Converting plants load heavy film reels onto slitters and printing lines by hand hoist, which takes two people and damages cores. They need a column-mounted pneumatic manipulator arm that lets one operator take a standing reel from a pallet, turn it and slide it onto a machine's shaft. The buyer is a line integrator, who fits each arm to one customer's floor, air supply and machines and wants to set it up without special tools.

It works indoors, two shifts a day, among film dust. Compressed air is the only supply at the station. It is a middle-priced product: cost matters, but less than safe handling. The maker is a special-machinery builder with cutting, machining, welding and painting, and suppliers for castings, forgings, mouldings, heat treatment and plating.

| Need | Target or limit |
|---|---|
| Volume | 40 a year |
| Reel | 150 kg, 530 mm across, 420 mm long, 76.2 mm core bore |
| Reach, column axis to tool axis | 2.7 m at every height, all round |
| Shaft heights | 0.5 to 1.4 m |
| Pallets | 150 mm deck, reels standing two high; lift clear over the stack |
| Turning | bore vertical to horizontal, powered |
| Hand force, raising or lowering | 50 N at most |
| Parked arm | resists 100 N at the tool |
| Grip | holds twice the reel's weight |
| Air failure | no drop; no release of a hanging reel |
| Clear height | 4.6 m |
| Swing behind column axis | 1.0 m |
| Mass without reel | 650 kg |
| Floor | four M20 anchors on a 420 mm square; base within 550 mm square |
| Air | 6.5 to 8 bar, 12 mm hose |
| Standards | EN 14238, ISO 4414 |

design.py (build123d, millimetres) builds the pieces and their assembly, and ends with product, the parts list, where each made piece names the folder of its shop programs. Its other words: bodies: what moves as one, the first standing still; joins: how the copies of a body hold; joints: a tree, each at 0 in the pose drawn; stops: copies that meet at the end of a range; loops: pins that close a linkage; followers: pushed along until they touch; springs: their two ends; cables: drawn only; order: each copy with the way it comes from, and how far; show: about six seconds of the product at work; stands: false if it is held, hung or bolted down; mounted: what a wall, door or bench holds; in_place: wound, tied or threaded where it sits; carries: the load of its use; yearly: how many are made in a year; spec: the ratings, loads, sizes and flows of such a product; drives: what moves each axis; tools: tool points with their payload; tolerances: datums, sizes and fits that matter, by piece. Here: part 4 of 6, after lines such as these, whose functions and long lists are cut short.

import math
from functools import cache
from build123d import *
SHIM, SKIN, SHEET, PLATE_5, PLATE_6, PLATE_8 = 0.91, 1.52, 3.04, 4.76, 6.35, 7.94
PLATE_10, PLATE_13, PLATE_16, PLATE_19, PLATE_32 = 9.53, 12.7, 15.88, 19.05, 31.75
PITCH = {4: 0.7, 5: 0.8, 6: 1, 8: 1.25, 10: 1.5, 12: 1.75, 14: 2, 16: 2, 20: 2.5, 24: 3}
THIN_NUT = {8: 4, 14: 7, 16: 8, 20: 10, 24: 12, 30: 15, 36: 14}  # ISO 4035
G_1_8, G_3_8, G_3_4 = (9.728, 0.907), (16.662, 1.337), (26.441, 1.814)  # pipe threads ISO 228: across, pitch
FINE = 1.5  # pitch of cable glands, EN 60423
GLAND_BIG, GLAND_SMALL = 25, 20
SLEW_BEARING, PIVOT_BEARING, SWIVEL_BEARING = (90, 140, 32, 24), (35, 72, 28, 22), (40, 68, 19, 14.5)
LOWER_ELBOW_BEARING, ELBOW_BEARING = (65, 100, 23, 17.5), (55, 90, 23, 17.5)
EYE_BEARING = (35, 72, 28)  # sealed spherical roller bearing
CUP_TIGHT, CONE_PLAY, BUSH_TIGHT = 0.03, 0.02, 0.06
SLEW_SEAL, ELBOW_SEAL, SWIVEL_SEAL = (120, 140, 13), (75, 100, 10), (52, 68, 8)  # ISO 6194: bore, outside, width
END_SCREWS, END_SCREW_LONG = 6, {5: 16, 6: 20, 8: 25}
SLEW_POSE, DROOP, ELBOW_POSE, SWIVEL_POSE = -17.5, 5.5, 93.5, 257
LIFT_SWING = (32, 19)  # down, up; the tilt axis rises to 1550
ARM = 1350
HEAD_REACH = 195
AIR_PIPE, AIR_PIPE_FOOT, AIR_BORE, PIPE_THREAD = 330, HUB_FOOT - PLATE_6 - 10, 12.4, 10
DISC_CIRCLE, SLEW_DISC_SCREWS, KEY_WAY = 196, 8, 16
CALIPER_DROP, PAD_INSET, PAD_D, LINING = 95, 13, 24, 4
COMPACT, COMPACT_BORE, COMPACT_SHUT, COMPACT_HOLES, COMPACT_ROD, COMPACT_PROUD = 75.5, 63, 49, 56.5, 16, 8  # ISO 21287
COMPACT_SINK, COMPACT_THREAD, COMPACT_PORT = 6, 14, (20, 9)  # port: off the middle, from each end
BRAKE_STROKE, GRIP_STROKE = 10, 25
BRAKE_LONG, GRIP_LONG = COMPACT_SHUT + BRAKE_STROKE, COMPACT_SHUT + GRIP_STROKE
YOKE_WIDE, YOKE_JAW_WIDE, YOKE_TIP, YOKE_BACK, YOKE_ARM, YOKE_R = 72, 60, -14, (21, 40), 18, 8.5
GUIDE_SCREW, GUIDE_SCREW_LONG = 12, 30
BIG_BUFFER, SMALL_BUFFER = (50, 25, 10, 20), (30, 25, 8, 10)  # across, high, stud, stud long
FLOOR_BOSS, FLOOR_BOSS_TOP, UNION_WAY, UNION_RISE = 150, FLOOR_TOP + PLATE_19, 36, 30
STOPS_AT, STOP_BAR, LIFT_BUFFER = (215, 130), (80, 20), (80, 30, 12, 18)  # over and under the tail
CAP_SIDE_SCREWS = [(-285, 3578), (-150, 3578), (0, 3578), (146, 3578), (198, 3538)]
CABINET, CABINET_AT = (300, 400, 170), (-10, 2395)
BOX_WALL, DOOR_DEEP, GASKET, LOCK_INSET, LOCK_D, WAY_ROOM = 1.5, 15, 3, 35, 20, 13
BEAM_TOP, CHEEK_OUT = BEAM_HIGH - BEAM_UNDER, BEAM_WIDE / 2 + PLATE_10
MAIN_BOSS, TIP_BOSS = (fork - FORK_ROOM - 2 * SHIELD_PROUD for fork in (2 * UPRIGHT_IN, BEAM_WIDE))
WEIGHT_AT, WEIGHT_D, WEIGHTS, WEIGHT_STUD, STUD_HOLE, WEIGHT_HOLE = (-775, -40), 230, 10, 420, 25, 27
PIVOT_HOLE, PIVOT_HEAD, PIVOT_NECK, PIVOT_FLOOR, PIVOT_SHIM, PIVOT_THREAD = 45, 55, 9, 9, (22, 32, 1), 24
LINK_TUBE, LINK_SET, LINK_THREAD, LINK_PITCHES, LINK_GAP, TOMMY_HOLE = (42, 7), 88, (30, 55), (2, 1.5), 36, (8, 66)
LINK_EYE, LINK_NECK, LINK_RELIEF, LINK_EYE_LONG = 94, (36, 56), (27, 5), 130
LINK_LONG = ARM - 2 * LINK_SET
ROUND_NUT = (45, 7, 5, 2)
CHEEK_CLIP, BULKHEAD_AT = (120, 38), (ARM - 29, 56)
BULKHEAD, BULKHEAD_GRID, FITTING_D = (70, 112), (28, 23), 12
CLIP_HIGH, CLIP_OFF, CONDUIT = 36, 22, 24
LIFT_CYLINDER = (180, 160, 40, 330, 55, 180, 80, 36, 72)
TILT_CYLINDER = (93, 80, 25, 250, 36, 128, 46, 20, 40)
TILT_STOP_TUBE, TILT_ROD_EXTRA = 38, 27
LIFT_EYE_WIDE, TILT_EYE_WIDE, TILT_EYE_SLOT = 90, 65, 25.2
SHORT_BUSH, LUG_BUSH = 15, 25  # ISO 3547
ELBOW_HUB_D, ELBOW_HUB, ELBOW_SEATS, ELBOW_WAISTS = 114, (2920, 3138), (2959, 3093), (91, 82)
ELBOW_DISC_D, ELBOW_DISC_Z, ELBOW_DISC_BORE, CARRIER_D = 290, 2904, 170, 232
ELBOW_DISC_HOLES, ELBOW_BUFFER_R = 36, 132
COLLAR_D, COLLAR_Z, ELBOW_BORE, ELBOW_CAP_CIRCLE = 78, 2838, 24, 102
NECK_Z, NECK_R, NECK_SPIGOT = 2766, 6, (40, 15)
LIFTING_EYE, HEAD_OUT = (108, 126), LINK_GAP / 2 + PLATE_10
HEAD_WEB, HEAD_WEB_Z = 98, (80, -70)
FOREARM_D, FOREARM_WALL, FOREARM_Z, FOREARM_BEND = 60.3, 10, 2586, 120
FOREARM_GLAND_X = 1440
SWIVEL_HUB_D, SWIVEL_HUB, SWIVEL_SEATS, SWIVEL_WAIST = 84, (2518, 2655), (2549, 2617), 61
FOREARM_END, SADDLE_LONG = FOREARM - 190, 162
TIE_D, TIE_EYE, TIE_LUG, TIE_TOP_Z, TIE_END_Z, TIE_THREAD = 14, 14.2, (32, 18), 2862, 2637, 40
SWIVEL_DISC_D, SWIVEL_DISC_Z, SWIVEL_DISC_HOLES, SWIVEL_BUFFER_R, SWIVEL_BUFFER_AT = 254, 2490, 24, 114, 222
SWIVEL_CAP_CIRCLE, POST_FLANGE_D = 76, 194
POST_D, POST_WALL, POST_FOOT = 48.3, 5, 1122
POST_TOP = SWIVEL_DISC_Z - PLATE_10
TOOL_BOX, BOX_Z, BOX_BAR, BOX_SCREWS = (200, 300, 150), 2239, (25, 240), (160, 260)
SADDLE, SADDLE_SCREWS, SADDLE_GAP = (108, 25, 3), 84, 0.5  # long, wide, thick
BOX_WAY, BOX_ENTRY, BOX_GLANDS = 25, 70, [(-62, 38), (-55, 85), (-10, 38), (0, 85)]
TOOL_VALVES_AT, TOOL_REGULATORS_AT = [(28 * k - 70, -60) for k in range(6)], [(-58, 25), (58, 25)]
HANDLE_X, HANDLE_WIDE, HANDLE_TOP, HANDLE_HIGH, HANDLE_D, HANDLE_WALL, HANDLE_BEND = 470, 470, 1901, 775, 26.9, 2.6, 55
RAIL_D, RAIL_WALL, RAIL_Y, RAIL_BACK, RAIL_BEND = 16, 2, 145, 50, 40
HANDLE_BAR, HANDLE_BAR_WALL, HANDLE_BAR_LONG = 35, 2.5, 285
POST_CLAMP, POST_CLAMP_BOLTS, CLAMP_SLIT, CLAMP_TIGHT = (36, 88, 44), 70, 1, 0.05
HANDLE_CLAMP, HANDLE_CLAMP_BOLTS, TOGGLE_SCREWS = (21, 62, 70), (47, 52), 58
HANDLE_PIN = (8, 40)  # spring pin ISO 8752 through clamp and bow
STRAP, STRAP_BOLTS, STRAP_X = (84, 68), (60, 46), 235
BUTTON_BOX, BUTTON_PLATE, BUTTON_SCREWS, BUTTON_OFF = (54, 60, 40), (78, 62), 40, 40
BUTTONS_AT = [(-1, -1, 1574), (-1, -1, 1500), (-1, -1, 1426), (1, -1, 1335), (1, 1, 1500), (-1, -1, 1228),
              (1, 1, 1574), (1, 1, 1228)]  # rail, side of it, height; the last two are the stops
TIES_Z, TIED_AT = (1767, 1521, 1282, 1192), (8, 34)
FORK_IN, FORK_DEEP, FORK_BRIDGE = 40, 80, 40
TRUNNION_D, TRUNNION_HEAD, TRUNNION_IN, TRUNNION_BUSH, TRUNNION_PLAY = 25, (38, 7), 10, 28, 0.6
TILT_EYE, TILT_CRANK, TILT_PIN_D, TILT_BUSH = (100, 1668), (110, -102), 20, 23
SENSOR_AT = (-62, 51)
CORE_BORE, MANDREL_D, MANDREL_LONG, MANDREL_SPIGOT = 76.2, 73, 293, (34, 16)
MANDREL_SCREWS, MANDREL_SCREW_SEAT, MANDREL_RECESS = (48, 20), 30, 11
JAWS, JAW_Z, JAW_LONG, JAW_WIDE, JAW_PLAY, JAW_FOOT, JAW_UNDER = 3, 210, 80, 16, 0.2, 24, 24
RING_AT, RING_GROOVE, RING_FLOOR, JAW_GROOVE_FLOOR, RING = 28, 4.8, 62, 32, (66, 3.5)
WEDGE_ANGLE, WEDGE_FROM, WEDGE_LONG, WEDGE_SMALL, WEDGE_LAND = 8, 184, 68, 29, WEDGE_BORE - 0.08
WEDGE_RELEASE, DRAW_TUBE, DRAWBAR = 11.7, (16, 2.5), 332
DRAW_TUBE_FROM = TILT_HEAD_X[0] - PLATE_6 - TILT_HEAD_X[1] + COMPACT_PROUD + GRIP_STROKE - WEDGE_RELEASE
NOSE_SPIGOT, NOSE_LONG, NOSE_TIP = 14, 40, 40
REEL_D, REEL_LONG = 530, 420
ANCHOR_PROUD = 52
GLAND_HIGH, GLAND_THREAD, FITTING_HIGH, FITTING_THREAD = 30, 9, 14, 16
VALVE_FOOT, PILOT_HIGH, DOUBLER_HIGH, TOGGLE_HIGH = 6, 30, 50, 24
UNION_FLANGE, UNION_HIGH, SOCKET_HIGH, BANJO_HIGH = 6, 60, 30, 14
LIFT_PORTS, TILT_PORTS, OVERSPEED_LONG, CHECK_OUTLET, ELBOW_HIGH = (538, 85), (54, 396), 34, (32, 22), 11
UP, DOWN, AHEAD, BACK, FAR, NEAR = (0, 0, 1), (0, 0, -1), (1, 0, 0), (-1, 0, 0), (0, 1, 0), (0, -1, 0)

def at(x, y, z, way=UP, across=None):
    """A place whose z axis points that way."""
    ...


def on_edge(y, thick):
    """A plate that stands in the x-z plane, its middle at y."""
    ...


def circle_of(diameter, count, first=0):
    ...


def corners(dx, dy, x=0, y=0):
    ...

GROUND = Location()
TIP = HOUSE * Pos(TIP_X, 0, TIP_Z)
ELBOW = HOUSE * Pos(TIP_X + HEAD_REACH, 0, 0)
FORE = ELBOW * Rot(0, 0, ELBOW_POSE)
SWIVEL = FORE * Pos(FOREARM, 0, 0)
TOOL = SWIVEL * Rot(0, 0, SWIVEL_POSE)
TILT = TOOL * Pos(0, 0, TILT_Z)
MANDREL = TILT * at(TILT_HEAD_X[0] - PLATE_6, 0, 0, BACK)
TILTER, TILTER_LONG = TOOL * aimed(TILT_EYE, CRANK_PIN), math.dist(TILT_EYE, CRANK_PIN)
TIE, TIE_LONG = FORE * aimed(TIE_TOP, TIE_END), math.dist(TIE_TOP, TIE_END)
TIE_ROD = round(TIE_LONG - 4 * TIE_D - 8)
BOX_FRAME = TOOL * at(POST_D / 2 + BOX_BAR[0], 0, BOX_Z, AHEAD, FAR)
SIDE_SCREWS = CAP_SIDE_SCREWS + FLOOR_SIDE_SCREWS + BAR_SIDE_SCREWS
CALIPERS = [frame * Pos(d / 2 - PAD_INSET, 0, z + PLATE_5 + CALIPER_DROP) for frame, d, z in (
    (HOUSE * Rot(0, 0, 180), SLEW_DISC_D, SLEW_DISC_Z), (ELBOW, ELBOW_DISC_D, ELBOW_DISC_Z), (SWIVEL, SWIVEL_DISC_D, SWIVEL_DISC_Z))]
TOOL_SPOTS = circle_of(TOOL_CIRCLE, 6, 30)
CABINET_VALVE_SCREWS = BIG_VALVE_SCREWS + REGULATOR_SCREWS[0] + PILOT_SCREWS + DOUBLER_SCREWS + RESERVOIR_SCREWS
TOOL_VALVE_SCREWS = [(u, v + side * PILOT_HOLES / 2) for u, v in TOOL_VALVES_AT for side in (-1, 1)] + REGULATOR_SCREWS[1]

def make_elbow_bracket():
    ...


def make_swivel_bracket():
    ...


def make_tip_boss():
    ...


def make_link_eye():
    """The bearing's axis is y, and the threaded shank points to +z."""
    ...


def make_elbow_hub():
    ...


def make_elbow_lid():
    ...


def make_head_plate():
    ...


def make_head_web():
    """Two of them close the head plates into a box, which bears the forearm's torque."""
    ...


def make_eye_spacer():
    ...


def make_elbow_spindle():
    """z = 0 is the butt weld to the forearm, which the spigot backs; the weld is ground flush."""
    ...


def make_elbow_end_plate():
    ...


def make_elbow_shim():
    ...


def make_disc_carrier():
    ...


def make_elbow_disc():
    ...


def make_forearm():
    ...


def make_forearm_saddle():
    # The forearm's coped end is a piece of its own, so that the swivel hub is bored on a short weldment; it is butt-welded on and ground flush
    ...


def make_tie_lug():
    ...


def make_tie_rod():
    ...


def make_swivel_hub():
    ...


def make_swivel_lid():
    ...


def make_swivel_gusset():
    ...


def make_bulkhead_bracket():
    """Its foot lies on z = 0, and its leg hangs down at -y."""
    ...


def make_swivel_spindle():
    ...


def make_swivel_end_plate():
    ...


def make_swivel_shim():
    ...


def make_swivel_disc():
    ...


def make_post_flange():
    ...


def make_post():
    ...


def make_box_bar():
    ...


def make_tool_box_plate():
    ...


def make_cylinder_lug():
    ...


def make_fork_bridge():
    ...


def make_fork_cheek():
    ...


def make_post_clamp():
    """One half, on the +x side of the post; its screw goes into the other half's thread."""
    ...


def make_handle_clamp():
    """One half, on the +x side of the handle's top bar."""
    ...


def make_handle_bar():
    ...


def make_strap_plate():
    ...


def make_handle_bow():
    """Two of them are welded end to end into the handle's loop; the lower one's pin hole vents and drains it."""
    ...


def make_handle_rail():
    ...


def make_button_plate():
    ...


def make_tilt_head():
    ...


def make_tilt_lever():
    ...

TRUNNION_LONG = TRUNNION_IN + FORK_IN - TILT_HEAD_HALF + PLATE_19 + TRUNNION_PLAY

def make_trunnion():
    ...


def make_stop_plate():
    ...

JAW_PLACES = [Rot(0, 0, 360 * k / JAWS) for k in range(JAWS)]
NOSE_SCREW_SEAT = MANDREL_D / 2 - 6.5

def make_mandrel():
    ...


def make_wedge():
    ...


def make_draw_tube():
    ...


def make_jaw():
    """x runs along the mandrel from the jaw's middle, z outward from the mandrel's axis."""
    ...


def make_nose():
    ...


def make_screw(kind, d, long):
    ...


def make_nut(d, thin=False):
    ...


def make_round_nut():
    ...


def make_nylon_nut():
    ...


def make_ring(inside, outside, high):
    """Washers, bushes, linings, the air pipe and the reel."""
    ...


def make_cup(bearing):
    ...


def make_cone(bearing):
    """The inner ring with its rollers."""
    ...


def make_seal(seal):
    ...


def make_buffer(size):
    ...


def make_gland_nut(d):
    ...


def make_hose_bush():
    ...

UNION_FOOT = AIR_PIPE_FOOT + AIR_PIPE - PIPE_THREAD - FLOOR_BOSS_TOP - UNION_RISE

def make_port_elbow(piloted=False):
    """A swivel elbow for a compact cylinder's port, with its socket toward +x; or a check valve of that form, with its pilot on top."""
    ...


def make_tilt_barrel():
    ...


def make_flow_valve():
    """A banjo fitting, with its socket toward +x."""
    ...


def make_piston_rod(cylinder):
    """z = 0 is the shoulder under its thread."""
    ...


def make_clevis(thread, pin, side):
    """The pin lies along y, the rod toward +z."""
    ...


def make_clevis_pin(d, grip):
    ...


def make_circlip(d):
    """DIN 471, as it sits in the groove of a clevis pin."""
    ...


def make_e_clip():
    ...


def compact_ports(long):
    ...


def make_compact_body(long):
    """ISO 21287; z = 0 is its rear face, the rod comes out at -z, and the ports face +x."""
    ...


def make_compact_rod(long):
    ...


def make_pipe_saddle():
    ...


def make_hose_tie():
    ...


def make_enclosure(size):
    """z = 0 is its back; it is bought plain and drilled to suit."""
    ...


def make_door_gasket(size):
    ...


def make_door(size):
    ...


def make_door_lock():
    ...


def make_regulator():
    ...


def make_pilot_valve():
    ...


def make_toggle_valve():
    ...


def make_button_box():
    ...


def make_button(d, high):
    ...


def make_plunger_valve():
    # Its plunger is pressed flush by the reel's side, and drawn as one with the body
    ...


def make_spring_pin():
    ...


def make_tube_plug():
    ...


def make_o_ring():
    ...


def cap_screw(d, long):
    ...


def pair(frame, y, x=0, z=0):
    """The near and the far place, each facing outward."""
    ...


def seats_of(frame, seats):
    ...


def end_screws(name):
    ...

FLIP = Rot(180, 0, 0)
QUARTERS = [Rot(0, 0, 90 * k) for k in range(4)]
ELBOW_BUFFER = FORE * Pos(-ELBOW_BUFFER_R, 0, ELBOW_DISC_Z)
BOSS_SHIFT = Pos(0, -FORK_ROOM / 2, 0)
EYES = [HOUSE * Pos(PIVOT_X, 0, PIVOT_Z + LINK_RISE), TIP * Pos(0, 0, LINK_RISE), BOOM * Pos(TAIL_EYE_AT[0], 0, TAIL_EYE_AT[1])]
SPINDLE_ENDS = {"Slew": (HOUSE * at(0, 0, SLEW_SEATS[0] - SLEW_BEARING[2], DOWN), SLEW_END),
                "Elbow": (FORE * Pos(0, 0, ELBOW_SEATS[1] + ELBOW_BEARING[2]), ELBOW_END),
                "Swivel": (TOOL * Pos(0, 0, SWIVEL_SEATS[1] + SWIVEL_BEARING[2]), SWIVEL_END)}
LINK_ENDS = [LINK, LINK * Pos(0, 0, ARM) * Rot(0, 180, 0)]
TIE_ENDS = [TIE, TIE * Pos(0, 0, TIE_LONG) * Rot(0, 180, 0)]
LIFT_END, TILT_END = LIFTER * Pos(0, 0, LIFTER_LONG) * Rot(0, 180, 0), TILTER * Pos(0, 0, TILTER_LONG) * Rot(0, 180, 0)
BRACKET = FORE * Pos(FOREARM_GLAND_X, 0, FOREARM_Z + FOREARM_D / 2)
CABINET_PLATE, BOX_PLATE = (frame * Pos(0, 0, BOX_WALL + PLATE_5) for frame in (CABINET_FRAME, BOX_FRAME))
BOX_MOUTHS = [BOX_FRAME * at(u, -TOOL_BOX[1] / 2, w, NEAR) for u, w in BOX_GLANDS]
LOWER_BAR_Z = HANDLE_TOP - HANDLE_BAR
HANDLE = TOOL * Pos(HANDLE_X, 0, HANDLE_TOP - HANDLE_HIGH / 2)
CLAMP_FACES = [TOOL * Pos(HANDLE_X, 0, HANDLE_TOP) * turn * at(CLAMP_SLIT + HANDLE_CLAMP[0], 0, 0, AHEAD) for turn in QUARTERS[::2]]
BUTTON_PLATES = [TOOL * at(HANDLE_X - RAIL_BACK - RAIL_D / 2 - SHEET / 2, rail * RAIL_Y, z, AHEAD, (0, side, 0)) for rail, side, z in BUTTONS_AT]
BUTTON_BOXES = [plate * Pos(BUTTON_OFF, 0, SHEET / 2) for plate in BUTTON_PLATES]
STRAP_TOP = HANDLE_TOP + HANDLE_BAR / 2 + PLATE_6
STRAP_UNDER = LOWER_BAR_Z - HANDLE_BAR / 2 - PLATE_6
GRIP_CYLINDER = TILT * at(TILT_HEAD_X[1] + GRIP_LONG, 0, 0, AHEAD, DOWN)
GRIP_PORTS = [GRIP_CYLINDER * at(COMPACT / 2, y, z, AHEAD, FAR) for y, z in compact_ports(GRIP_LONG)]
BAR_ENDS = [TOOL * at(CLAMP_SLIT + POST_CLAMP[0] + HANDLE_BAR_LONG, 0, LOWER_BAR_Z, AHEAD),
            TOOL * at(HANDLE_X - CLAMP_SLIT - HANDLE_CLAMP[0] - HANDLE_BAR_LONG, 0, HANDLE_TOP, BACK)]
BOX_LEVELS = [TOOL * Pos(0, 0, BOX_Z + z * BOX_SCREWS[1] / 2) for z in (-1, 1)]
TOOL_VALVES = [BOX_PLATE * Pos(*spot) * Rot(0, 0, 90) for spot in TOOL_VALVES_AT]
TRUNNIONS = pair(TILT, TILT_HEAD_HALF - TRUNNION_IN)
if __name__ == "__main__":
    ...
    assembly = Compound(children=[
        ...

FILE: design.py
        LINK_ENDS[0] * make_link_eye(),  # Link eye-1
        LINK_ENDS[1] * make_link_eye(),  # Fine link eye-1
        LINK_ENDS[0] * Pos(0, 0, LINK_SET - THIN_NUT[30]) * Rot(0, 0, 30) * make_nut(30, True),  # Link nut-1
        LINK_ENDS[1] * Pos(0, 0, LINK_SET - ROUND_NUT[1]) * make_round_nut(),  # Fine link nut-1

        ELBOW * Pos(0, 0, ELBOW_HUB[0]) * make_elbow_hub(),  # Elbow hub-1
        *[TIP * on_edge(y * (LINK_GAP + PLATE_10) / 2, PLATE_10) * make_head_plate() for y in (-1, 1)],  # Head plate

        *[TIP * Pos(HEAD_REACH - ELBOW_HUB_D / 2, 0, z) * make_head_web() for z in HEAD_WEB_Z],  # Head web
        TIP * BOSS_SHIFT * at(0, -TIP_BOSS / 2, 0, FAR) * make_tip_boss(),  # Tip boss-1
        TIP * at(LIFTING_EYE[0], -LINK_GAP / 2, LIFTING_EYE[1], FAR) * make_eye_spacer(),  # Eye spacer-1
        TIP * at(LIFTING_EYE[0], -HEAD_OUT, LIFTING_EYE[1], NEAR) * cap_screw(8, 65),  # Lifting eye bolt-1
        TIP * at(LIFTING_EYE[0], HEAD_OUT, LIFTING_EYE[1], FAR) * make_nut(8),  # Lifting eye nut-1
        ELBOW * Pos(0, 0, ELBOW_DISC_Z + PLATE_5 + CALIPER_DROP) * make_elbow_bracket(),  # Elbow bracket-1
        ELBOW * at(0, 0, ELBOW_SEATS[0], DOWN) * make_cup(LOWER_ELBOW_BEARING),  # Lower elbow bearing cup-1
        ELBOW * at(0, 0, ELBOW_SEATS[0], DOWN) * make_cone(LOWER_ELBOW_BEARING),  # Lower elbow bearing cone-1
        ELBOW * Pos(0, 0, ELBOW_SEATS[1]) * make_cup(ELBOW_BEARING),  # Elbow bearing cup-1
        ELBOW * Pos(0, 0, ELBOW_SEATS[1]) * make_cone(ELBOW_BEARING),  # Elbow bearing cone-1
        ELBOW * Pos(0, 0, ELBOW_HUB[0]) * make_seal(ELBOW_SEAL),  # Elbow seal-1
        SPINDLE_ENDS["Elbow"][0] * Pos(0, 0, -SHIM) * make_elbow_shim(),  # Elbow shim-1
        SPINDLE_ENDS["Elbow"][0] * make_elbow_end_plate(),  # Elbow end plate-1
        *end_screws("Elbow"),  # Elbow end screw, thread lock
        ELBOW * Pos(0, 0, ELBOW_HUB[1]) * make_elbow_lid(),  # Elbow lid-1
        *[ELBOW * Pos(x, y, ELBOW_HUB[1] + PLATE_5) * cap_screw(5, 12) for x, y in circle_of(ELBOW_CAP_CIRCLE, 4, 45)],  # Elbow lid screw

        FORE * Pos(0, 0, NECK_Z) * make_elbow_spindle(),  # Elbow spindle-1
        FORE * Pos(0, 0, ELBOW_DISC_Z - PLATE_8) * make_disc_carrier(),  # Disc carrier-1
        FORE * Pos(0, 0, ELBOW_DISC_Z) * make_elbow_disc(),  # Elbow disc-1
        *[FORE * Pos(x, y, ELBOW_DISC_Z + PLATE_5) * make_screw("ISO7380", 6, 12) for x, y in circle_of(DISC_CIRCLE, 6, 30)],  # Disc screw, thread lock
        ELBOW_BUFFER * make_buffer(BIG_BUFFER),  # Buffer-1
        ELBOW_BUFFER * Pos(0, 0, PLATE_5) * make_nut(10),  # Buffer nut-1
        FORE * Pos(0, 0, FOREARM_Z) * make_forearm(),  # Forearm-1
        FORE * Pos(FOREARM_END, 0, FOREARM_Z) * make_forearm_saddle(),  # Forearm saddle-1
        FORE * Pos(COLLAR_D / 2, 0, TIE_TOP_Z) * on_edge(0, PLATE_13) * make_tie_lug(),  # Tie lug-1
        SWIVEL * Rot(0, 0, 180) * Pos(SWIVEL_HUB_D / 2, 0, TIE_END_Z) * on_edge(0, PLATE_13) * make_tie_lug(),  # Tie lug-2
        TIE * Pos(0, 0, (TIE_LONG - TIE_ROD) / 2) * make_tie_rod(),  # Tie rod-1
        TIE_ENDS[0] * make_clevis(TIE_D, TIE_D, 27),  # Tie clevis-1
        TIE_ENDS[1] * make_clevis(TIE_D, TIE_D, 27),  # Fine tie clevis-1
        TIE_ENDS[0] * Pos(0, 0, 4 * TIE_D) * make_nut(TIE_D, True),  # Tie nut-1
        TIE_ENDS[1] * Pos(0, 0, 4 * TIE_D) * make_nut(TIE_D, True),  # Fine tie nut-1
        *[end * at(0, -13.5, 0, FAR) * make_clevis_pin(TIE_D, 27) for end in TIE_ENDS],  # Tie pin
        *[end * at(0, 13.65, 0, FAR) * make_e_clip() for end in TIE_ENDS],  # Tie circlip
        SWIVEL * Pos(0, 0, SWIVEL_HUB[0]) * make_swivel_hub(),  # Swivel hub-1
        SWIVEL * Pos(-SWIVEL_HUB_D / 2, 0, FOREARM_Z - FOREARM_D / 2) * on_edge(0, PLATE_8) * make_swivel_gusset(),  # Swivel gusset-1
        SWIVEL * Pos(0, 0, SWIVEL_DISC_Z + PLATE_5 + CALIPER_DROP) * make_swivel_bracket(),  # Swivel bracket-1
        BRACKET * make_bulkhead_bracket(),  # Bulkhead bracket-1
        *[place * make_cup(SWIVEL_BEARING) for place in seats_of(SWIVEL, SWIVEL_SEATS)],  # Swivel bearing cup
        *[place * make_cone(SWIVEL_BEARING) for place in seats_of(SWIVEL, SWIVEL_SEATS)],  # Swivel bearing cone
        SWIVEL * Pos(0, 0, SWIVEL_HUB[0]) * make_seal(SWIVEL_SEAL),  # Swivel seal-1
        SPINDLE_ENDS["Swivel"][0] * Pos(0, 0, -SHIM) * make_swivel_shim(),  # Swivel shim-1
        SPINDLE_ENDS["Swivel"][0] * make_swivel_end_plate(),  # Swivel end plate-1
        *end_screws("Swivel"),  # Swivel end screw, thread lock
        SWIVEL * Pos(0, 0, SWIVEL_HUB[1]) * make_swivel_lid(),  # Swivel lid-1
        *[SWIVEL * Pos(x, y, SWIVEL_HUB[1] + PLATE_5) * cap_screw(4, 10) for x, y in circle_of(SWIVEL_CAP_CIRCLE, 4, 45)],  # Swivel lid screw

        TOOL * Pos(0, 0, SWIVEL_DISC_Z + PLATE_5) * make_swivel_spindle(),  # Swivel spindle-1
        TOOL * Pos(0, 0, SWIVEL_DISC_Z) * make_swivel_disc(),  # Swivel disc-1
        TOOL * Pos(0, 0, POST_TOP) * make_post_flange(),  # Post flange-1
        *[TOOL * at(x, y, POST_TOP, DOWN) * cap_screw(8, 30) for x, y in TOOL_SPOTS],  # Tool flange screw, thread lock
        TOOL * Pos(0, 0, POST_FOOT) * make_post(),  # Post-1
        *[level * Pos((POST_D + BOX_BAR[0]) / 2, 0, 0) * make_box_bar() for level in BOX_LEVELS],  # Box bar
        *[level * make_pipe_saddle() for level in BOX_LEVELS],  # Pipe saddle
        *[level * at(POST_D / 2 - SADDLE_GAP - SADDLE[2], y * SADDLE_SCREWS / 2, 0, BACK) * cap_screw(8, 16) for level in BOX_LEVELS for y in (-1, 1)],  # Saddle screw
        BOX_FRAME * make_enclosure(TOOL_BOX),  # Tool box-1
        BOX_FRAME * make_door_gasket(TOOL_BOX),  # Tool box gasket-1
        BOX_FRAME * make_door(TOOL_BOX),  # Tool box door-1
        BOX_FRAME * Pos(LOCK_INSET - TOOL_BOX[0] / 2, 0, TOOL_BOX[2]) * make_door_lock(),  # Tool box lock-1
        BOX_PLATE * Pos(0, 0, -PLATE_5) * make_tool_box_plate(),  # Tool box plate-1
        BOX_PLATE * Pos(0, BOX_ENTRY) * make_hose_bush(),  # Hose bush-1
        *[BOX_PLATE * Pos(u, v) * cap_screw(8, 40) for u, v in corners(*BOX_SCREWS)],  # Enclosure screw
        *[BOX_FRAME * at(u, v, -BOX_BAR[0], DOWN) * make_nut(8) for u, v in corners(*BOX_SCREWS)],  # Enclosure nut
        TOOL_VALVES[0] * make_pilot_valve(),  # Tilt valve-1
        TOOL_VALVES[1] * make_pilot_valve(),  # Brake valve-1
        TOOL_VALVES[2] * make_pilot_valve(),  # Grip valve-1
        TOOL_VALVES[3] * make_pilot_valve(),  # Interlock valve-1
        TOOL_VALVES[4] * make_pilot_valve(),  # Lift valve-1
        TOOL_VALVES[5] * make_pilot_valve(),  # Hold valve-1
        BOX_PLATE * Pos(*TOOL_REGULATORS_AT[0]) * make_regulator(),  # Tilt regulator-1
        BOX_PLATE * Pos(*TOOL_REGULATORS_AT[1]) * make_regulator(),  # Balance regulator-2
        *[BOX_PLATE * Pos(u, v, VALVE_FOOT) * cap_screw(4, 10) for u, v in TOOL_VALVE_SCREWS],  # Valve screw
        *[place * at(0, 0, -BOX_WALL, DOWN) * make_gland_nut(GLAND_BIG) for place in BOX_MOUTHS],  # Gland nut
        *[TOOL * Pos(0, 0, LOWER_BAR_Z) * turn * make_post_clamp() for turn in QUARTERS[::2]],  # Post clamp
        *[TOOL * turn * at(CLAMP_SLIT + POST_CLAMP[0], -POST_CLAMP_BOLTS / 2, LOWER_BAR_Z, AHEAD) * cap_screw(8, 50) for turn in QUARTERS[::2]],  # Post clamp screw
        TOOL * Pos(CLAMP_SLIT + POST_CLAMP[0], 0, LOWER_BAR_Z) * make_handle_bar(),  # Handle bar-1
        TOOL * Pos(HANDLE_X - CLAMP_SLIT - HANDLE_CLAMP[0] - HANDLE_BAR_LONG, 0, HANDLE_TOP) * make_handle_bar(),  # Handle bar-2
        *[end * make_tube_plug() for end in BAR_ENDS],  # Tube plug
        *[TOOL * Pos(STRAP_X, 0, z) * make_strap_plate() for z in (STRAP_UNDER, STRAP_TOP - PLATE_6)],  # Strap plate
        *[TOOL * Pos(x, y, STRAP_TOP) * cap_screw(6, 90) for x, y in corners(*STRAP_BOLTS, STRAP_X)],  # Strap bolt
        *[TOOL * at(x, y, STRAP_UNDER, DOWN) * make_nut(6) for x, y in corners(*STRAP_BOLTS, STRAP_X)],  # Strap nut
        *[TOOL * Pos(HANDLE_X, 0, HANDLE_TOP) * turn * make_handle_clamp() for turn in QUARTERS[::2]],  # Handle clamp
        *[face * Pos(z, y) * cap_screw(6, 35) for face in CLAMP_FACES for y, z in corners(*HANDLE_CLAMP_BOLTS) if y > 0],  # Handle clamp screw
        TOOL * at(HANDLE_X, 0, HANDLE_TOP, AHEAD) * make_spring_pin(),  # Handle pin-1
        CLAMP_FACES[0] * make_toggle_valve(),  # Brake toggle valve-1
        *[CLAMP_FACES[0] * Pos(z * TOGGLE_SCREWS / 2, 0, TOGGLE_HIGH) * cap_screw(4, 30) for z in (-1, 1)],  # Toggle screw
        *[HANDLE * turn * make_handle_bow() for turn in (GROUND, FLIP)],  # Handle bow
        *[HANDLE * Pos(-RAIL_BACK, y * RAIL_Y, 0) * make_handle_rail() for y in (-1, 1)],  # Handle rail
        *[place * make_button_plate() for place in BUTTON_PLATES],  # Button plate
        *[place * make_button_box() for place in BUTTON_BOXES[:-2]],  # Button box
        *[place * Pos(0, 0, BUTTON_BOX[2] + 4) * make_button(22, 6) for place in BUTTON_BOXES[:-2]],  # Push button
        *[place * make_button_box() for place in BUTTON_BOXES[-2:]],  # Stop button box
        *[place * Pos(0, 0, BUTTON_BOX[2] + 4) * make_button(36, 18) for place in BUTTON_BOXES[-2:]],  # Emergency stop button
        *[place * at(0, y * BUTTON_SCREWS / 2, -SHEET, DOWN) * cap_screw(4, 12) for place in BUTTON_BOXES for y in (-1, 1)],  # Button screw
        *[TOOL * Pos(0, 0, z) * make_hose_tie() for z in TIES_Z],  # Hose tie

        TOOL * Pos(0, 0, TILT_EYE[1]) * on_edge(0, PLATE_19) * make_cylinder_lug(),  # Cylinder lug-1
        TOOL * Pos(0, 0, POST_FOOT) * make_fork_bridge(),  # Fork bridge-1
        *[TILT * turn * at(0, -FORK_IN, 0, NEAR) * make_fork_cheek() for turn in QUARTERS[::2]],  # Fork cheek
        *[place * make_ring(TRUNNION_D + 0.02, TRUNNION_BUSH + BUSH_TIGHT, SHORT_BUSH) for place in pair(TILT, FORK_IN + 1)],  # Trunnion bush
        TILTER * at(0, -LUG_BUSH / 2, 0, FAR) * make_ring(TILT_PIN_D + 0.02, TILT_BUSH + BUSH_TIGHT, LUG_BUSH),  # Lug bush-1
        TILT_END * at(0, -SHORT_BUSH / 2, 0, FAR) * make_ring(TILT_PIN_D + 0.02, TILT_BUSH + BUSH_TIGHT, SHORT_BUSH),  # Lever bush-1
        TILTER * make_tilt_barrel(),  # Tilt cylinder-1
        *[TILTER * at(-TILT_CYLINDER[0] / 2, 0, z, BACK, way) * make_flow_valve() for z, way in zip(TILT_PORTS, (UP, DOWN))],  # Flow control valve
        TILT_END * at(0, 0, 4 * 20 + THIN_NUT[20], DOWN) * make_piston_rod(TILT_CYLINDER),  # Tilt piston rod-1
        TILT_END * Pos(0, 0, 4 * 20) * make_nut(20, True),  # Tilt rod nut-1
        TILT_END * make_clevis(20, TILT_PIN_D, 40),  # Tilt clevis-1
        TILTER * at(0, -TILT_EYE_WIDE / 2, 0, FAR) * make_clevis_pin(TILT_PIN_D, TILT_EYE_WIDE),  # Lug pin-1
        TILT_END * at(0, -20, 0, FAR) * make_clevis_pin(TILT_PIN_D, 40),  # Lever pin-1
        *[end * at(0, wide / 2 + 0.15, 0, FAR) * make_circlip(TILT_PIN_D) for end, wide in ((TILTER, TILT_EYE_WIDE), (TILT_END, 40))],  # Tilt circlip
        TILT * make_tilt_head(),  # Tilt head-1
        TILT * on_edge(0, PLATE_19) * make_tilt_lever(),  # Tilt lever-1
        *[place * make_trunnion() for place in TRUNNIONS],  # Trunnion
        *[place * Pos(0, 0, TRUNNION_LONG + TRUNNION_HEAD[1]) * make_screw("ISO10642", 10, 50) for place in TRUNNIONS],  # Trunnion screw, thread lock
        MANDREL * Pos(0, 0, -PLATE_6) * make_stop_plate(),  # Stop plate-1
        MANDREL * at(*SENSOR_AT, -PLATE_6, DOWN) * make_plunger_valve(),  # Reel sensing valve-1
        MANDREL * make_mandrel(),  # Mandrel-1
        *[MANDREL * at(x, y, -PLATE_6 - MANDREL_SCREW_SEAT, DOWN) * cap_screw(8, 50) for x, y in corners(*MANDREL_SCREWS)],  # Mandrel screw
        GRIP_CYLINDER * make_compact_body(GRIP_LONG),  # Grip cylinder-1
        GRIP_PORTS[1] * make_port_elbow(piloted=True),  # Grip check valve-1
        *[GRIP_CYLINDER * Pos(x, y, -COMPACT_SINK) * cap_screw(6, 80) for x, y in corners(COMPACT_HOLES, COMPACT_HOLES)],  # Grip cylinder screw
        MANDREL * at(0, 0, DRAW_TUBE_FROM, DOWN) * make_compact_rod(GRIP_LONG),  # Grip piston-1
        MANDREL * Pos(0, 0, DRAW_TUBE_FROM) * make_draw_tube(),  # Draw tube-1
        MANDREL * Pos(0, 0, DRAW_TUBE_FROM + DRAWBAR - 15) * make_screw("ROD", 10, DRAWBAR),  # Drawbar, thread lock-1
        MANDREL * Pos(0, 0, WEDGE_FROM + WEDGE_LONG) * make_nylon_nut(),  # Drawbar nut-1
        MANDREL * Pos(0, 0, WEDGE_FROM) * make_wedge(),  # Wedge-1
        *[MANDREL * turn * at(0, 0, JAW_Z, AHEAD) * make_jaw() for turn in JAW_PLACES],  # Jaw
        *[MANDREL * Pos(0, 0, JAW_Z + side * RING_AT) * make_o_ring() for side in (-1, 1)],  # Jaw return ring
        MANDREL * Pos(0, 0, MANDREL_LONG) * make_nose(),  # Nose-1
        *[MANDREL * turn * at(NOSE_SCREW_SEAT, 0, MANDREL_LONG - NOSE_SPIGOT / 2, AHEAD) * cap_screw(4, 16) for turn in JAW_PLACES],  # Nose screw
        MANDREL * make_ring(CORE_BORE, REEL_D, REEL_LONG),  # Reel-1
    ])


# ---------------------------------------------------------------- the product
def spot(frame, x=0, y=0, z=0):
    return [round(v, 3) for v in (frame * Pos(x, y, z)).position]


def along(frame, way=UP):
    return [round(v, 6) for v in (frame * Pos(*way)).position - frame.position]


def some(name, *numbers):
    return [f"{name}-{k}" for k in numbers]


def every(name, count=1, first=1):
    return some(name, *range(first, first + count))


def single(*names):
    return [f"{name}-1" for name in names]


def made(material, finish, *names, **more):
    return {name: {"folder": name.lower().replace(" ", "_"), "material": material, "finish": finish, **more} for name in names}


def bought(what, finish=None, grams=None, threads=(), **more):
    piece = {"bought": what, "finish": finish, "grams": grams, "threads": list(threads), **more}
    return {key: value for key, value in piece.items() if value}


def thread(male, d, pitch, start, end, x=0, y=0):
    return {"male": male, "d": d, "pitch": pitch, "from": [x, y, start], "to": [x, y, end]}


def port(d, pitch, x, z, deep, y=0):
    return {"male": False, "d": d, "pitch": pitch, "from": [x, y, z], "to": [x - math.copysign(deep, x), y, z]}


def bearing(name, number, size, grams):
    what = f"taper roller bearing {number}, {size[0]} x {size[1]} x {size[2]}"
    return {f"{name} bearing {ring}": bought(what, "steel", round(grams * share), material="bearing steel 100Cr6")
            for ring, share in (("cup", 0.35), ("cone", 0.65))}


def hub_parts(name, seal):
    d = SPINDLE_ENDS[name][1][3]
    return {f"{name} seal": bought("shaft seal NBR {} x {} x {}".format(*seal), "black rubber", material="rubber NBR"),
            f"{name} end screw, thread lock": bought(f"ISO4762 M{d}x{END_SCREW_LONG[d]}")}


def spindle_end(name):
    return [*single(f"{name} shim", f"{name} end plate"), *every(f"{name} end screw, thread lock", END_SCREWS)]


def enclosure(name, size, grams):
    what = "steel enclosure {} x {} x {} with hinged door, gasket and lock".format(*size)
    return {name: bought(what, GREY, round(0.75 * grams)), f"{name} door": bought(what, GREY, round(0.25 * grams)),
            f"{name} gasket": bought(what, "black rubber", 40), f"{name} lock": bought(what, "black plastic", 30)}


def seated(face, size, *spots):
    """A drawing's closer sizes: bearing seats about the sizes as drawn, the first of them the second datum."""
    return {"general": "ISO 2768-mK", "datums": [face, spots[0]], "features": [{"at": spot, "size": size, "position": 0.1, "ra": 1.6} for spot in spots]}


def put(copies, frame=GROUND, way=UP, travel=60, **more):
    return {"put": copies, "from": along(frame, way), "travel": travel, **more}


def one_by_one(copies, **how):
    return [put([copy], **how) for copy in copies]


def put_by(copies, frame, *moves):
    return {"put": copies, "path": [along(frame, move) for move in moves]}


def first(*copies):
    return {"put": list(copies)}


def group(name, *steps):
    return {"group": name, "steps": list(steps)}


def both_sides(name, frame, travel=40, near=1):
    return [put(some(name, near), frame, NEAR, travel), put(some(name, near + 1), frame, FAR, travel)]


def bearing_in(name, k, frame, way, travel):
    return put([f"{name} bearing cup-{k}", f"{name} bearing cone-{k}"], frame, way, travel)


def pinned(name, k, frame, travel):
    return [put(single(name), frame, NEAR, travel), put(some("Pin cap", k), frame, FAR, 10), put(some(PIN_SCREW, k), frame, FAR, 26)]


def pivoted(name, k, frame, travel):
    return [put(single(name), frame, NEAR, travel), put(some("Pivot shim", k), frame, FAR, 10), put(some("Pivot cap", k), frame, FAR, 15),
            put(some(PIVOT_SCREW, k), frame, FAR, 32)]


def eye_bearing_in(k):
    return [put([f"Eye bearing outer ring-{k}", f"Eye bearing inner ring-{k}"], EYES[k - 1], NEAR, 35), *both_sides("Bearing shield", EYES[k - 1], 10, 2 * k + 3)]


def end_on(name, travel):
    place = SPINDLE_ENDS[name][0]
    return [put(copies, place, UP, travel) for copies in (single(f"{name} shim"), single(f"{name} end plate"), spindle_end(name)[2:])]


def caliper_on(k):
    frame = CALIPERS[k - 1]
    return [
        group(f"brake cylinder {k}", first(f"Brake cylinder-{k}", f"Brake piston-{k}"), put(some("Pad holder", k), frame, DOWN, 20),
              put(some("Brake lining", k), frame, DOWN, 10), put(every("Port fitting", 2, 2 * k - 1), frame, AHEAD, 10)),
        group(f"caliper {k}", first(f"Caliper yoke-{k}"), put(some("Brake lining", k + 3), frame, BACK, 30), put([f"@brake cylinder {k}"], frame, UP, 95),
              put(every("Brake cylinder screw", 4, 4 * k - 3), frame, UP, 75), put(every("Guide post", 2, 2 * k - 1), frame, DOWN, 90)),
        put([f"@caliper {k}"], frame, AHEAD, 170), put(every(CALIPER_SCREW, 2, 2 * k - 1), frame, UP, 32)]


def door_on(name, frame):
    return [put(single(f"{name} gasket"), frame, UP, 20), put(single(f"{name} door"), frame, UP, 30), put(single(f"{name} lock"), frame, UP, 30)]


def joint(name, kind, on, moves, frame, axis, span=None, **more):
    return {"name": name, "type": kind, "on": on, "moves": moves, "at": spot(frame), "axis": along(frame, axis), **({"range": span} if span else {}), **more}


def ring_on_jaw(k, side):
    return [f"jaw {k}", spot(MANDREL * JAW_PLACES[k - 1], sum(RING) / 2, 0, JAW_Z + side * RING_AT)]


def welds(piece, *others):
    return [[piece, other, "weld"] for other in others]


def pressed(*pairs):
    return [[a, b, "press"] for a, b in pairs]


def hose(d, finish, *legs, most=6):
    """A hose through corners that are rounded as far as they allow; each leg is (body, frame, corner, ...)."""
    stops = [(body, Vector(spot(frame, *p))) for body, frame, *points in legs for p in points]
    runs = [b[1] - a[1] for a, b in zip(stops, stops[1:])]
    need = [0, *(math.tan(math.radians(a.get_angle(b)) / 2) for a, b in zip(runs, runs[1:])), 0]
    room = [run.length / (a + b + 1e-9) for run, a, b in zip(runs, need, need[1:])]
    through = [(*stops[0], runs[0])]
    for k in range(1, len(stops) - 1):
        (body, corner), come, go = stops[k], runs[k - 1].normalized(), runs[k].normalized()
        radius = min(room[k - 1], room[k], most * d)
        cut = radius * need[k]
        middle = corner + (go - come).normalized() * radius * (math.hypot(1, need[k]) - 1) if need[k] > 0.5 else None
        through += [(body, corner - come * cut, come), *([(body, middle, come + go)] if middle else []), (body, corner + go * cut, go)]
    through.append((*stops[-1], runs[-1]))
    through = [p for p, q in zip(through, through[1:]) if (p[1] - q[1]).length > 1] + through[-1:]
    return {"d": d, "finish": finish, "through": [[body, [round(v, 2) for v in p], [round(v, 4) for v in way.normalized()]] for body, p, way in through]}


def fan(body, mouth, way, fittings, side):
    """The pilot lines from a conduit's mouth to one side of the bulkhead fittings."""
    ends = [Vector(spot(place, z=FITTING_HIGH if side > 0 else -FITTING_THREAD)) for place in fittings]
    middle = sum(ends, Vector()) / len(ends)
    return [{"d": 4, "finish": BLUE, "through": [[body, [round(v, 2) for v in Vector(mouth) + (end - middle) * 0.22], way],
                                                 [body, list(end), along(fittings[0], (0, 0, -side))]]} for end in ends]


YELLOW, GREEN, BLACK, GREY, ZINC = "#e2c416 paint", "#0f5a1e paint", "black paint", "#d2d4d2 paint", "zinc steel"
BLUE, HOSE = "#1e78e0 plastic", "black plastic"
PIN_SCREW, PIVOT_SCREW, CALIPER_SCREW, DISC_SCREW = (f"{name} screw, thread lock" for name in ("Pin", "Pivot", "Caliper", "Disc"))
S355, S235, C45, ALLOY = "structural steel S355", "mild steel S235", "steel C45", "alloy steel 42CrMo4"
CASE_STEEL, STAINLESS, ALUMINIUM, POM = "case-hardening steel 16MnCr5", "stainless steel 304", "aluminium 6061-T6", "acetal (POM)"
LIFT_UNIT = f"low-friction pneumatic cylinder ISO 15552, bore 160, stroke {LIFT_CYLINDER[3]}, cushioned, with rear eye"
TILT_UNIT = f"pneumatic cylinder ISO 15552, bore 80, 10 bar, stroke {TILT_CYLINDER[3] - TILT_STOP_TUBE} with stop tube, rod {TILT_ROD_EXTRA} longer, with rear clevis"
UNION_UNIT = "flanged rotary air union G3/8, 10 bar"
BRAKE_UNIT, GRIP_UNIT = (f"compact pneumatic cylinder ISO 21287, bore {COMPACT_BORE}, stroke {stroke}, double acting" for stroke in (BRAKE_STROKE, GRIP_STROKE))
EYE_UNIT = "sealed spherical roller bearing 22207, {} x {} x {}".format(*EYE_BEARING)
BUTTON_UNIT, STOP_UNIT = "3/2 push-button spool valve with three tapped ports, in a box", "3/2 emergency stop valve in a box"
BOX_THREADS = [thread(False, 4, 0.7, 0, 12, 0, y * BUTTON_SCREWS / 2) for y in (-1, 1)]
BRAKE_THREADS, GRIP_THREADS = ([port(*G_1_8, COMPACT / 2, z, 6.5, y) for y, z in compact_ports(long)] for long in (BRAKE_LONG, GRIP_LONG))
SIDE, CLINCHED, CABINET_VALVES = len(SIDE_SCREWS), len(CAP_SIDE_SCREWS), len(CABINET_VALVE_SCREWS)
TOOL_BOX_VALVES = [*single("Tilt valve", "Brake valve", "Grip valve", "Interlock valve", "Lift valve", "Hold valve", "Tilt regulator"), "Balance regulator-2"]
BUTTONS = len(BUTTONS_AT) - 2
CHEEK_MOUTH, SWIVEL_MOUTH = (ARM + 70, -CHEEK_OUT - CLIP_HIGH, CHEEK_CLIP[1]), (FOREARM_GLAND_X + 7, -219, 2555)
BRAKE_MOUTH = (22, -52, -34)
BANJO_X = -TILT_CYLINDER[0] / 2 - BANJO_HIGH
SLEEVE_IN = 15
MOUTHS = [[(POST_D / 2 + BOX_BAR[0] + w, u, BOX_Z - TOOL_BOX[1] / 2 + z) for z in (SLEEVE_IN, -GLAND_HIGH)] for u, w in BOX_GLANDS]

SUPPLY, MOST, BOOSTED, MOST_BOOSTED = 0.6, 0.8, 0.95, 1.0  # N/mm2
LIFT_AREA = math.pi / 4 * (LIFT_CYLINDER[1] ** 2 - LIFT_CYLINDER[2] ** 2)
TILT_AREA, COMPACT_AREA = math.pi / 4 * TILT_CYLINDER[1] ** 2, math.pi / 4 * COMPACT_BORE**2
GRIP_AREA = COMPACT_AREA - math.pi / 4 * COMPACT_ROD**2

ELBOW_SWING = 180 - math.degrees(math.asin((YOKE_JAW_WIDE + BIG_BUFFER[0]) / 2 / ELBOW_BUFFER_R))
SWIVEL_GAP = math.degrees(math.asin((YOKE_JAW_WIDE + SMALL_BUFFER[0]) / 2 / SWIVEL_BUFFER_R))
SWIVEL_FROM_YOKE = (SWIVEL_POSE + SWIVEL_BUFFER_AT) % 360
ELBOW_RANGE = [round(-ELBOW_SWING - ELBOW_POSE + 0.01, 2), round(ELBOW_SWING - ELBOW_POSE - 0.01, 2)]
SWIVEL_RANGE = [round(SWIVEL_GAP - SWIVEL_FROM_YOKE + 0.01, 2), round(360 - SWIVEL_GAP - SWIVEL_FROM_YOKE - 0.01, 2)]
LIFT_RANGE = [DROOP - LIFT_SWING[0], DROOP + LIFT_SWING[1]]
BRAKES = [("slew", "housing", "Slew disc-1"), ("elbow", "elbow head", "Elbow disc-1"), ("swivel", "forearm", "Swivel disc-1")]

product = {
    "name": "Pneumatic reel manipulator arm, 150 kg",
    "yearly": 40,
    "pieces": {
        **made(S355, GREEN, "Base plate", "Gusset", "Lower column", "Upper column", "Column flange"),
        "Hub flange": {"folder": "column_flange", "material": S355, "finish": YELLOW},
        **made(S355, YELLOW, "Slew hub", "Upright", "Frame web", "Link yoke", "Stop bar", "Arm tube", "Diaphragm", "Root cheek", "Under plate", "Main boss",
               "Tail plate", "Tail eye", "Tip cheek", "Bulkhead plate", "Elbow hub", "Head plate", "Head web", "Tip boss", "Elbow bracket", "Disc carrier",
               "Forearm", "Forearm saddle", "Tie lug", "Swivel hub", "Swivel gusset", "Swivel bracket", "Post flange", "Post", "Cylinder lug", "Fork bridge",
               "Fork cheek", "Disc flange", "Striker pad", "Fork plate", "Elbow spindle"),
        **made(S235, YELLOW, "Near cover", "Far cover", "Front cover", "Back cover", "Bulkhead bracket", "Handle bow", "Handle rail", "Button plate"),
        **made(ALUMINIUM, YELLOW, "Cap post"),
        **made(S355, BLACK, "Floor plate", "Floor boss", "Tilt head", "Tilt lever"),
        **made(S235, BLACK, "Top cap", "Stop plate"),
        **made(S235, ZINC, "Hub cap", "Counterweight", "Elbow lid", "Swivel lid", "Post clamp", "Handle clamp", "Handle bar", "Strap plate"),
        **made(S355, ZINC, "Slew end plate", "Elbow end plate", "Swivel end plate"),
        **made(STAINLESS, "stainless steel", "Slew disc", "Elbow disc", "Swivel disc", "Slew shim", "Elbow shim", "Swivel shim"),
        **made(C45, ZINC, "Pin cap", "Bearing shield", "Cylinder spacer", "Spacer", "Eye spacer", "Tie rod", "Trunnion", "Pad holder"),
        **made(ALLOY, "blackened steel", "Slew spindle", "Main pin", "Link pin", "Cylinder pin", "Head pin", "Pivot cap", "Guide post", "Mandrel"),
        **made(ALLOY, YELLOW, "Tip pin", "Swivel spindle"),
        **made(CASE_STEEL, "blackened steel", "Wedge", "Jaw"),
        **made(S355, ZINC, "Draw tube"),
        **made(S355, YELLOW, "Link tube", threads=[thread(False, LINK_THREAD[0], pitch, z, z + LINK_THREAD[1])
                                                   for pitch, z in zip(LINK_PITCHES, (0, LINK_LONG - LINK_THREAD[1]))]),
        **made(S355, YELLOW, "Link eye", threads=[thread(True, LINK_THREAD[0], LINK_PITCHES[0], LINK_NECK[1] + LINK_RELIEF[1], LINK_EYE_LONG)]),
        **made(S355, YELLOW, "Fine link eye", threads=[thread(True, LINK_THREAD[0], LINK_PITCHES[1], LINK_NECK[1] + LINK_RELIEF[1], LINK_EYE_LONG)]),
        **made(ALUMINIUM, BLACK, "Cover bar"),
        **made(ALUMINIUM, "aluminium", "Caliper yoke", "Cabinet plate", "Tool box plate", "Box bar"),
        **made(POM, "black plastic", "Nose"),
        **{name: bought(what) for name, what in {
            "Flange bolt": "ISO4762 M12x55", "Flange nut": "ISO4032 M12", "Anchor washer": "ISO7089 M20", "Anchor nut": "ISO4032 M20",
            "Levelling screw": "ISO4017 M16x35", "Levelling nut": "ISO4035 M16", "Stop buffer nut": "ISO4035 M8", "Hub cap screw": "ISO10642 M5x16",
            "Union screw": "ISO4762 M5x45", "Spindle screw": "ISO4762 M12x50", "Cover screw": "ISO7380 M5x10", "Top cap screw": "ISO7380 M6x12",
            "Cap post screw": "ISO7380 M8x20", "Clinch nut": "CLINCH M5", "Enclosure screw": "ISO4762 M8x40", "Enclosure nut": "ISO4032 M8",
            "Valve screw": "ISO4762 M4x10", "Brake cylinder screw": "ISO4762 M6x65", PIN_SCREW: "ISO10642 M10x25",
            PIVOT_SCREW: "ISO10642 M12x30", "Fine tie nut": "ISO4035 M14x1.5",
            "Weight stud": f"ROD M24x{WEIGHT_STUD}", "Weight washer": "ISO7089 M24", "Weight nut": "ISO4032 M24", "Weight lock nut": "ISO4035 M24",
            "Clip screw": "ISO7380 M4x10", "Lifting eye bolt": "ISO4762 M8x65", "Lifting eye nut": "ISO4032 M8",
            "Elbow lid screw": "ISO4762 M5x12", DISC_SCREW: "ISO7380 M6x12", "Buffer nut": "ISO4032 M10", "Tie nut": "ISO4035 M14",
            "Swivel lid screw": "ISO4762 M4x10", "Tool flange screw, thread lock": "ISO4762 M8x30", "Post clamp screw": "ISO4762 M8x50",
            "Strap bolt": "ISO4762 M6x90", "Strap nut": "ISO4032 M6", "Handle clamp screw": "ISO4762 M6x35", "Toggle screw": "ISO4762 M4x30",
            "Button screw": "ISO4762 M4x12", "Tilt rod nut": "ISO4035 M20x1.5", "Trunnion screw, thread lock": "ISO10642 M10x50",
            "Mandrel screw": "ISO4762 M8x50", "Grip cylinder screw": "ISO4762 M6x80", "Drawbar, thread lock": f"ROD M10x{DRAWBAR}",
            "Drawbar nut": "ISO7040 M10", "Saddle screw": "ISO4762 M8x16", "Nose screw": "ISO4762 M4x16"}.items()},
        CALIPER_SCREW: bought(f"button head socket screw M{GUIDE_SCREW}x{GUIDE_SCREW_LONG} to ISO 7380-1, 10.9", "blackened steel",
                              threads=[thread(True, GUIDE_SCREW, PITCH[GUIDE_SCREW], 0, -GUIDE_SCREW_LONG)], material=ALLOY),
        "Handle pin": bought("spring pin ISO 8752 {} x {}".format(*HANDLE_PIN), "blackened steel", material="spring steel"),
        "Pipe saddle": bought("two-hole pipe saddle for 48.3 tube, 25 x 3", ZINC, material=S235),
        "Tube plug": bought("ribbed plug for square tube 35 x 35", HOSE, material="PP"),
        "Jaw return ring": bought(f"O-ring NBR 58 x {RING[1]}, stretched over the jaws", "black rubber", material="rubber NBR"),
        # The anchors reach 170 into the concrete; only what stands above the floor is drawn
        "Floor anchor": bought("bonded floor anchor M20", ZINC, 130, [thread(True, 20, 2.5, 0, -ANCHOR_PROUD)]),
        "Spirit level": bought("self-adhesive bull's-eye level 40 mm", "#d8d820 plastic", 12, material="acrylic"),
        **bearing("Slew", 32018, SLEW_BEARING, 1700), **bearing("Pivot", 33207, PIVOT_BEARING, 530), **bearing("Swivel", 32008, SWIVEL_BEARING, 280),
        **bearing("Lower elbow", 32013, LOWER_ELBOW_BEARING, 630), **bearing("Elbow", 32011, ELBOW_BEARING, 560),
        **{f"Eye bearing {ring} ring": bought(EYE_UNIT, "steel", grams, material="bearing steel 100Cr6") for ring, grams in (("outer", 200), ("inner", 320))},
        **hub_parts("Slew", SLEW_SEAL), **hub_parts("Elbow", ELBOW_SEAL), **hub_parts("Swivel", SWIVEL_SEAL),
        "Pivot shim": bought("shim ring DIN 988 {} x {} x {}".format(*PIVOT_SHIM), "steel", material="spring steel"),
        "Union spacer": bought(f"spacer sleeve 10 x 5.3 x {UNION_RISE}", ZINC, material=S235),
        **{name: bought("{}polyurethane buffer {} x {} with M{} stud".format(grade, *size), "black rubber", grams,
                        [thread(True, size[2], PITCH[size[2]], 0, size[3])], material="TPU")
           for name, grade, size, grams in (("Lift buffer", "Shore 90 A ", LIFT_BUFFER, 290), ("Buffer", "", BIG_BUFFER, 90), ("Stop buffer", "", SMALL_BUFFER, 35))},
        "Air pipe": bought(f"pipe nipple G3/8 x {AIR_PIPE}", ZINC, 240, [thread(True, *G_3_8, 0, 25), thread(True, *G_3_8, AIR_PIPE - 25, AIR_PIPE)]),
        "Inlet fitting": bought("push-in fitting with G3/8 socket for 12 mm hose", "nickel", 35, [thread(False, *G_3_8, 0, PIPE_THREAD + 2)]),
        "Rotary union stem": bought(UNION_UNIT, "steel", 55, [thread(False, *G_3_8, UNION_FOOT, UNION_FOOT + PIPE_THREAD)]),
        "Rotary union body": bought(UNION_UNIT, "aluminium", 200, [thread(False, *G_3_8, UNION_HIGH, UNION_HIGH - PIPE_THREAD - 2)]),
        "Supply fitting": bought("push-in fitting G3/8 for 12 mm hose", "nickel", 30, [thread(True, *G_3_8, 0, -9)]),
        "Port fitting": bought("swivel elbow push-in fitting G1/8 for 4 mm hose", "nickel", 12, [thread(True, *G_1_8, 0, -6)]),
        "Bulkhead fitting": bought("bulkhead push-in fitting M12x1 for 4 mm hose", "#24363c plastic", 14, [thread(True, FITTING_D, 1, 0, -FITTING_THREAD)]),
        "Flow control valve": bought("two-way flow control valve G3/8 for 6 mm hose, 10 bar", "nickel", 60, [thread(True, *G_3_8, 0, -9)]),
        "Hose gland": bought("hose and conduit gland M20x1.5", HOSE, 14, [thread(True, GLAND_SMALL, FINE, 0, -GLAND_THREAD)]),
        "Gland nut": bought("gland lock nut M25x1.5", HOSE, 3, [thread(False, GLAND_BIG, FINE, 0, 6)]),
        "Conduit gland": bought("conduit gland M25x1.5", HOSE, 22, [thread(True, GLAND_BIG, FINE, 0, -GLAND_THREAD)]),
        "Angle gland": bought("45 degree conduit gland M25x1.5", HOSE, 28, [thread(True, GLAND_BIG, FINE, 0, -GLAND_THREAD)]),
        "Grommet": bought("rubber grommet 14 x 20 for 5 mm sheet", "black rubber", material="rubber EPDM"),
        "Hose bush": bought("snap-in hose bush 25 x 22, 40 long", HOSE, material="PA6"),
        "Silencer": bought("high-flow sintered silencer G3/8", "bronze", 40, [thread(True, *G_3_8, 0, -9)]),
        "Conduit clip": bought("conduit holder for 24 mm conduit", HOSE, 20),
        "Hose tie": bought("hook-and-loop cable tie 12 mm", HOSE, 3, flexible=True),
        **enclosure("Cabinet", CABINET, 5500), **enclosure("Tool box", TOOL_BOX, 3000),
        "Filter regulator": bought("filter regulator G1/2 with lock-out and soft-start valve, 10 bar", "aluminium", 650),
        "Volume booster": bought("volume booster G1/2, 10 bar", "aluminium", 500),
        "Balance regulator": bought("precision regulator, 0.1 to 8 bar", "aluminium", 250),
        "Pressure booster": bought("air-driven pressure booster 2:1 with governor, to 10 bar", "aluminium", 850),
        "Tilt regulator": bought("pressure regulator with back flow, 10 bar, set to 1.5", "aluminium", 200),
        "Air reservoir": bought("air reservoir 0.3 litre, 16 bar", "aluminium", 300),
        **{f"{name} valve": bought(f"{what}, 10 bar", "aluminium", 90) for name, what in (
            ("Selector", "shuttle valve"), ("Watch", "3/2 pressure sequence valve, open above its setting"),
            ("Hold", "3/2 pressure sequence valve, open above its setting"), ("Interlock", "3/2 pressure sequence valve, open below its setting"),
            ("Lift", "5/3 air-piloted poppet valve, closed centre, with two needles"), ("Tilt", "5/3 air-piloted valve, closed centre"),
            ("Grip", "5/2 air-piloted valve, bistable, with supply check valve"), ("Brake", "5/2 air-piloted valve, spring return"))},
        "Check valve": bought("piloted check valve G3/4, 10 bar", "nickel", 300, [thread(True, *G_3_4, 0, -14), port(*G_3_8, *CHECK_OUTLET, 12)]),
        "Overspeed valve": bought("adjustable excess-flow valve G3/4 with bleed and gauge port, 10 bar", "aluminium", 110,
                                  [thread(True, *G_3_4, 0, -14), thread(False, *G_3_4, OVERSPEED_LONG, OVERSPEED_LONG - 16)]),
        "Grip check valve": bought("piloted check valve G1/8 for 4 mm hose, 10 bar", "nickel", 30, [thread(True, *G_1_8, 0, -6)]),
        "Brake toggle valve": bought("3/2 toggle valve, 10 bar", "#e8e8e8 paint", 130),
        "Reel sensing valve": bought("3/2 plunger valve M12x1, 10 bar", "nickel", 35, [thread(True, 12, 1, 0, -PLATE_6)]),
        "Button box": bought(BUTTON_UNIT, HOSE, 130, BOX_THREADS), "Push button": bought(BUTTON_UNIT, "#303030 plastic", 4),
        "Stop button box": bought(STOP_UNIT, HOSE, 130, BOX_THREADS), "Emergency stop button": bought(STOP_UNIT, "#d01820 plastic", 15),
        "Lift cylinder": bought(LIFT_UNIT, "aluminium", 14600, [port(*G_3_4, LIFT_CYLINDER[0] / 2, z, 16) for z in LIFT_PORTS]),
        "Lift piston rod": bought(LIFT_UNIT, "chrome", 6100, [thread(True, 36, 2, 0, LIFT_CYLINDER[8])]),
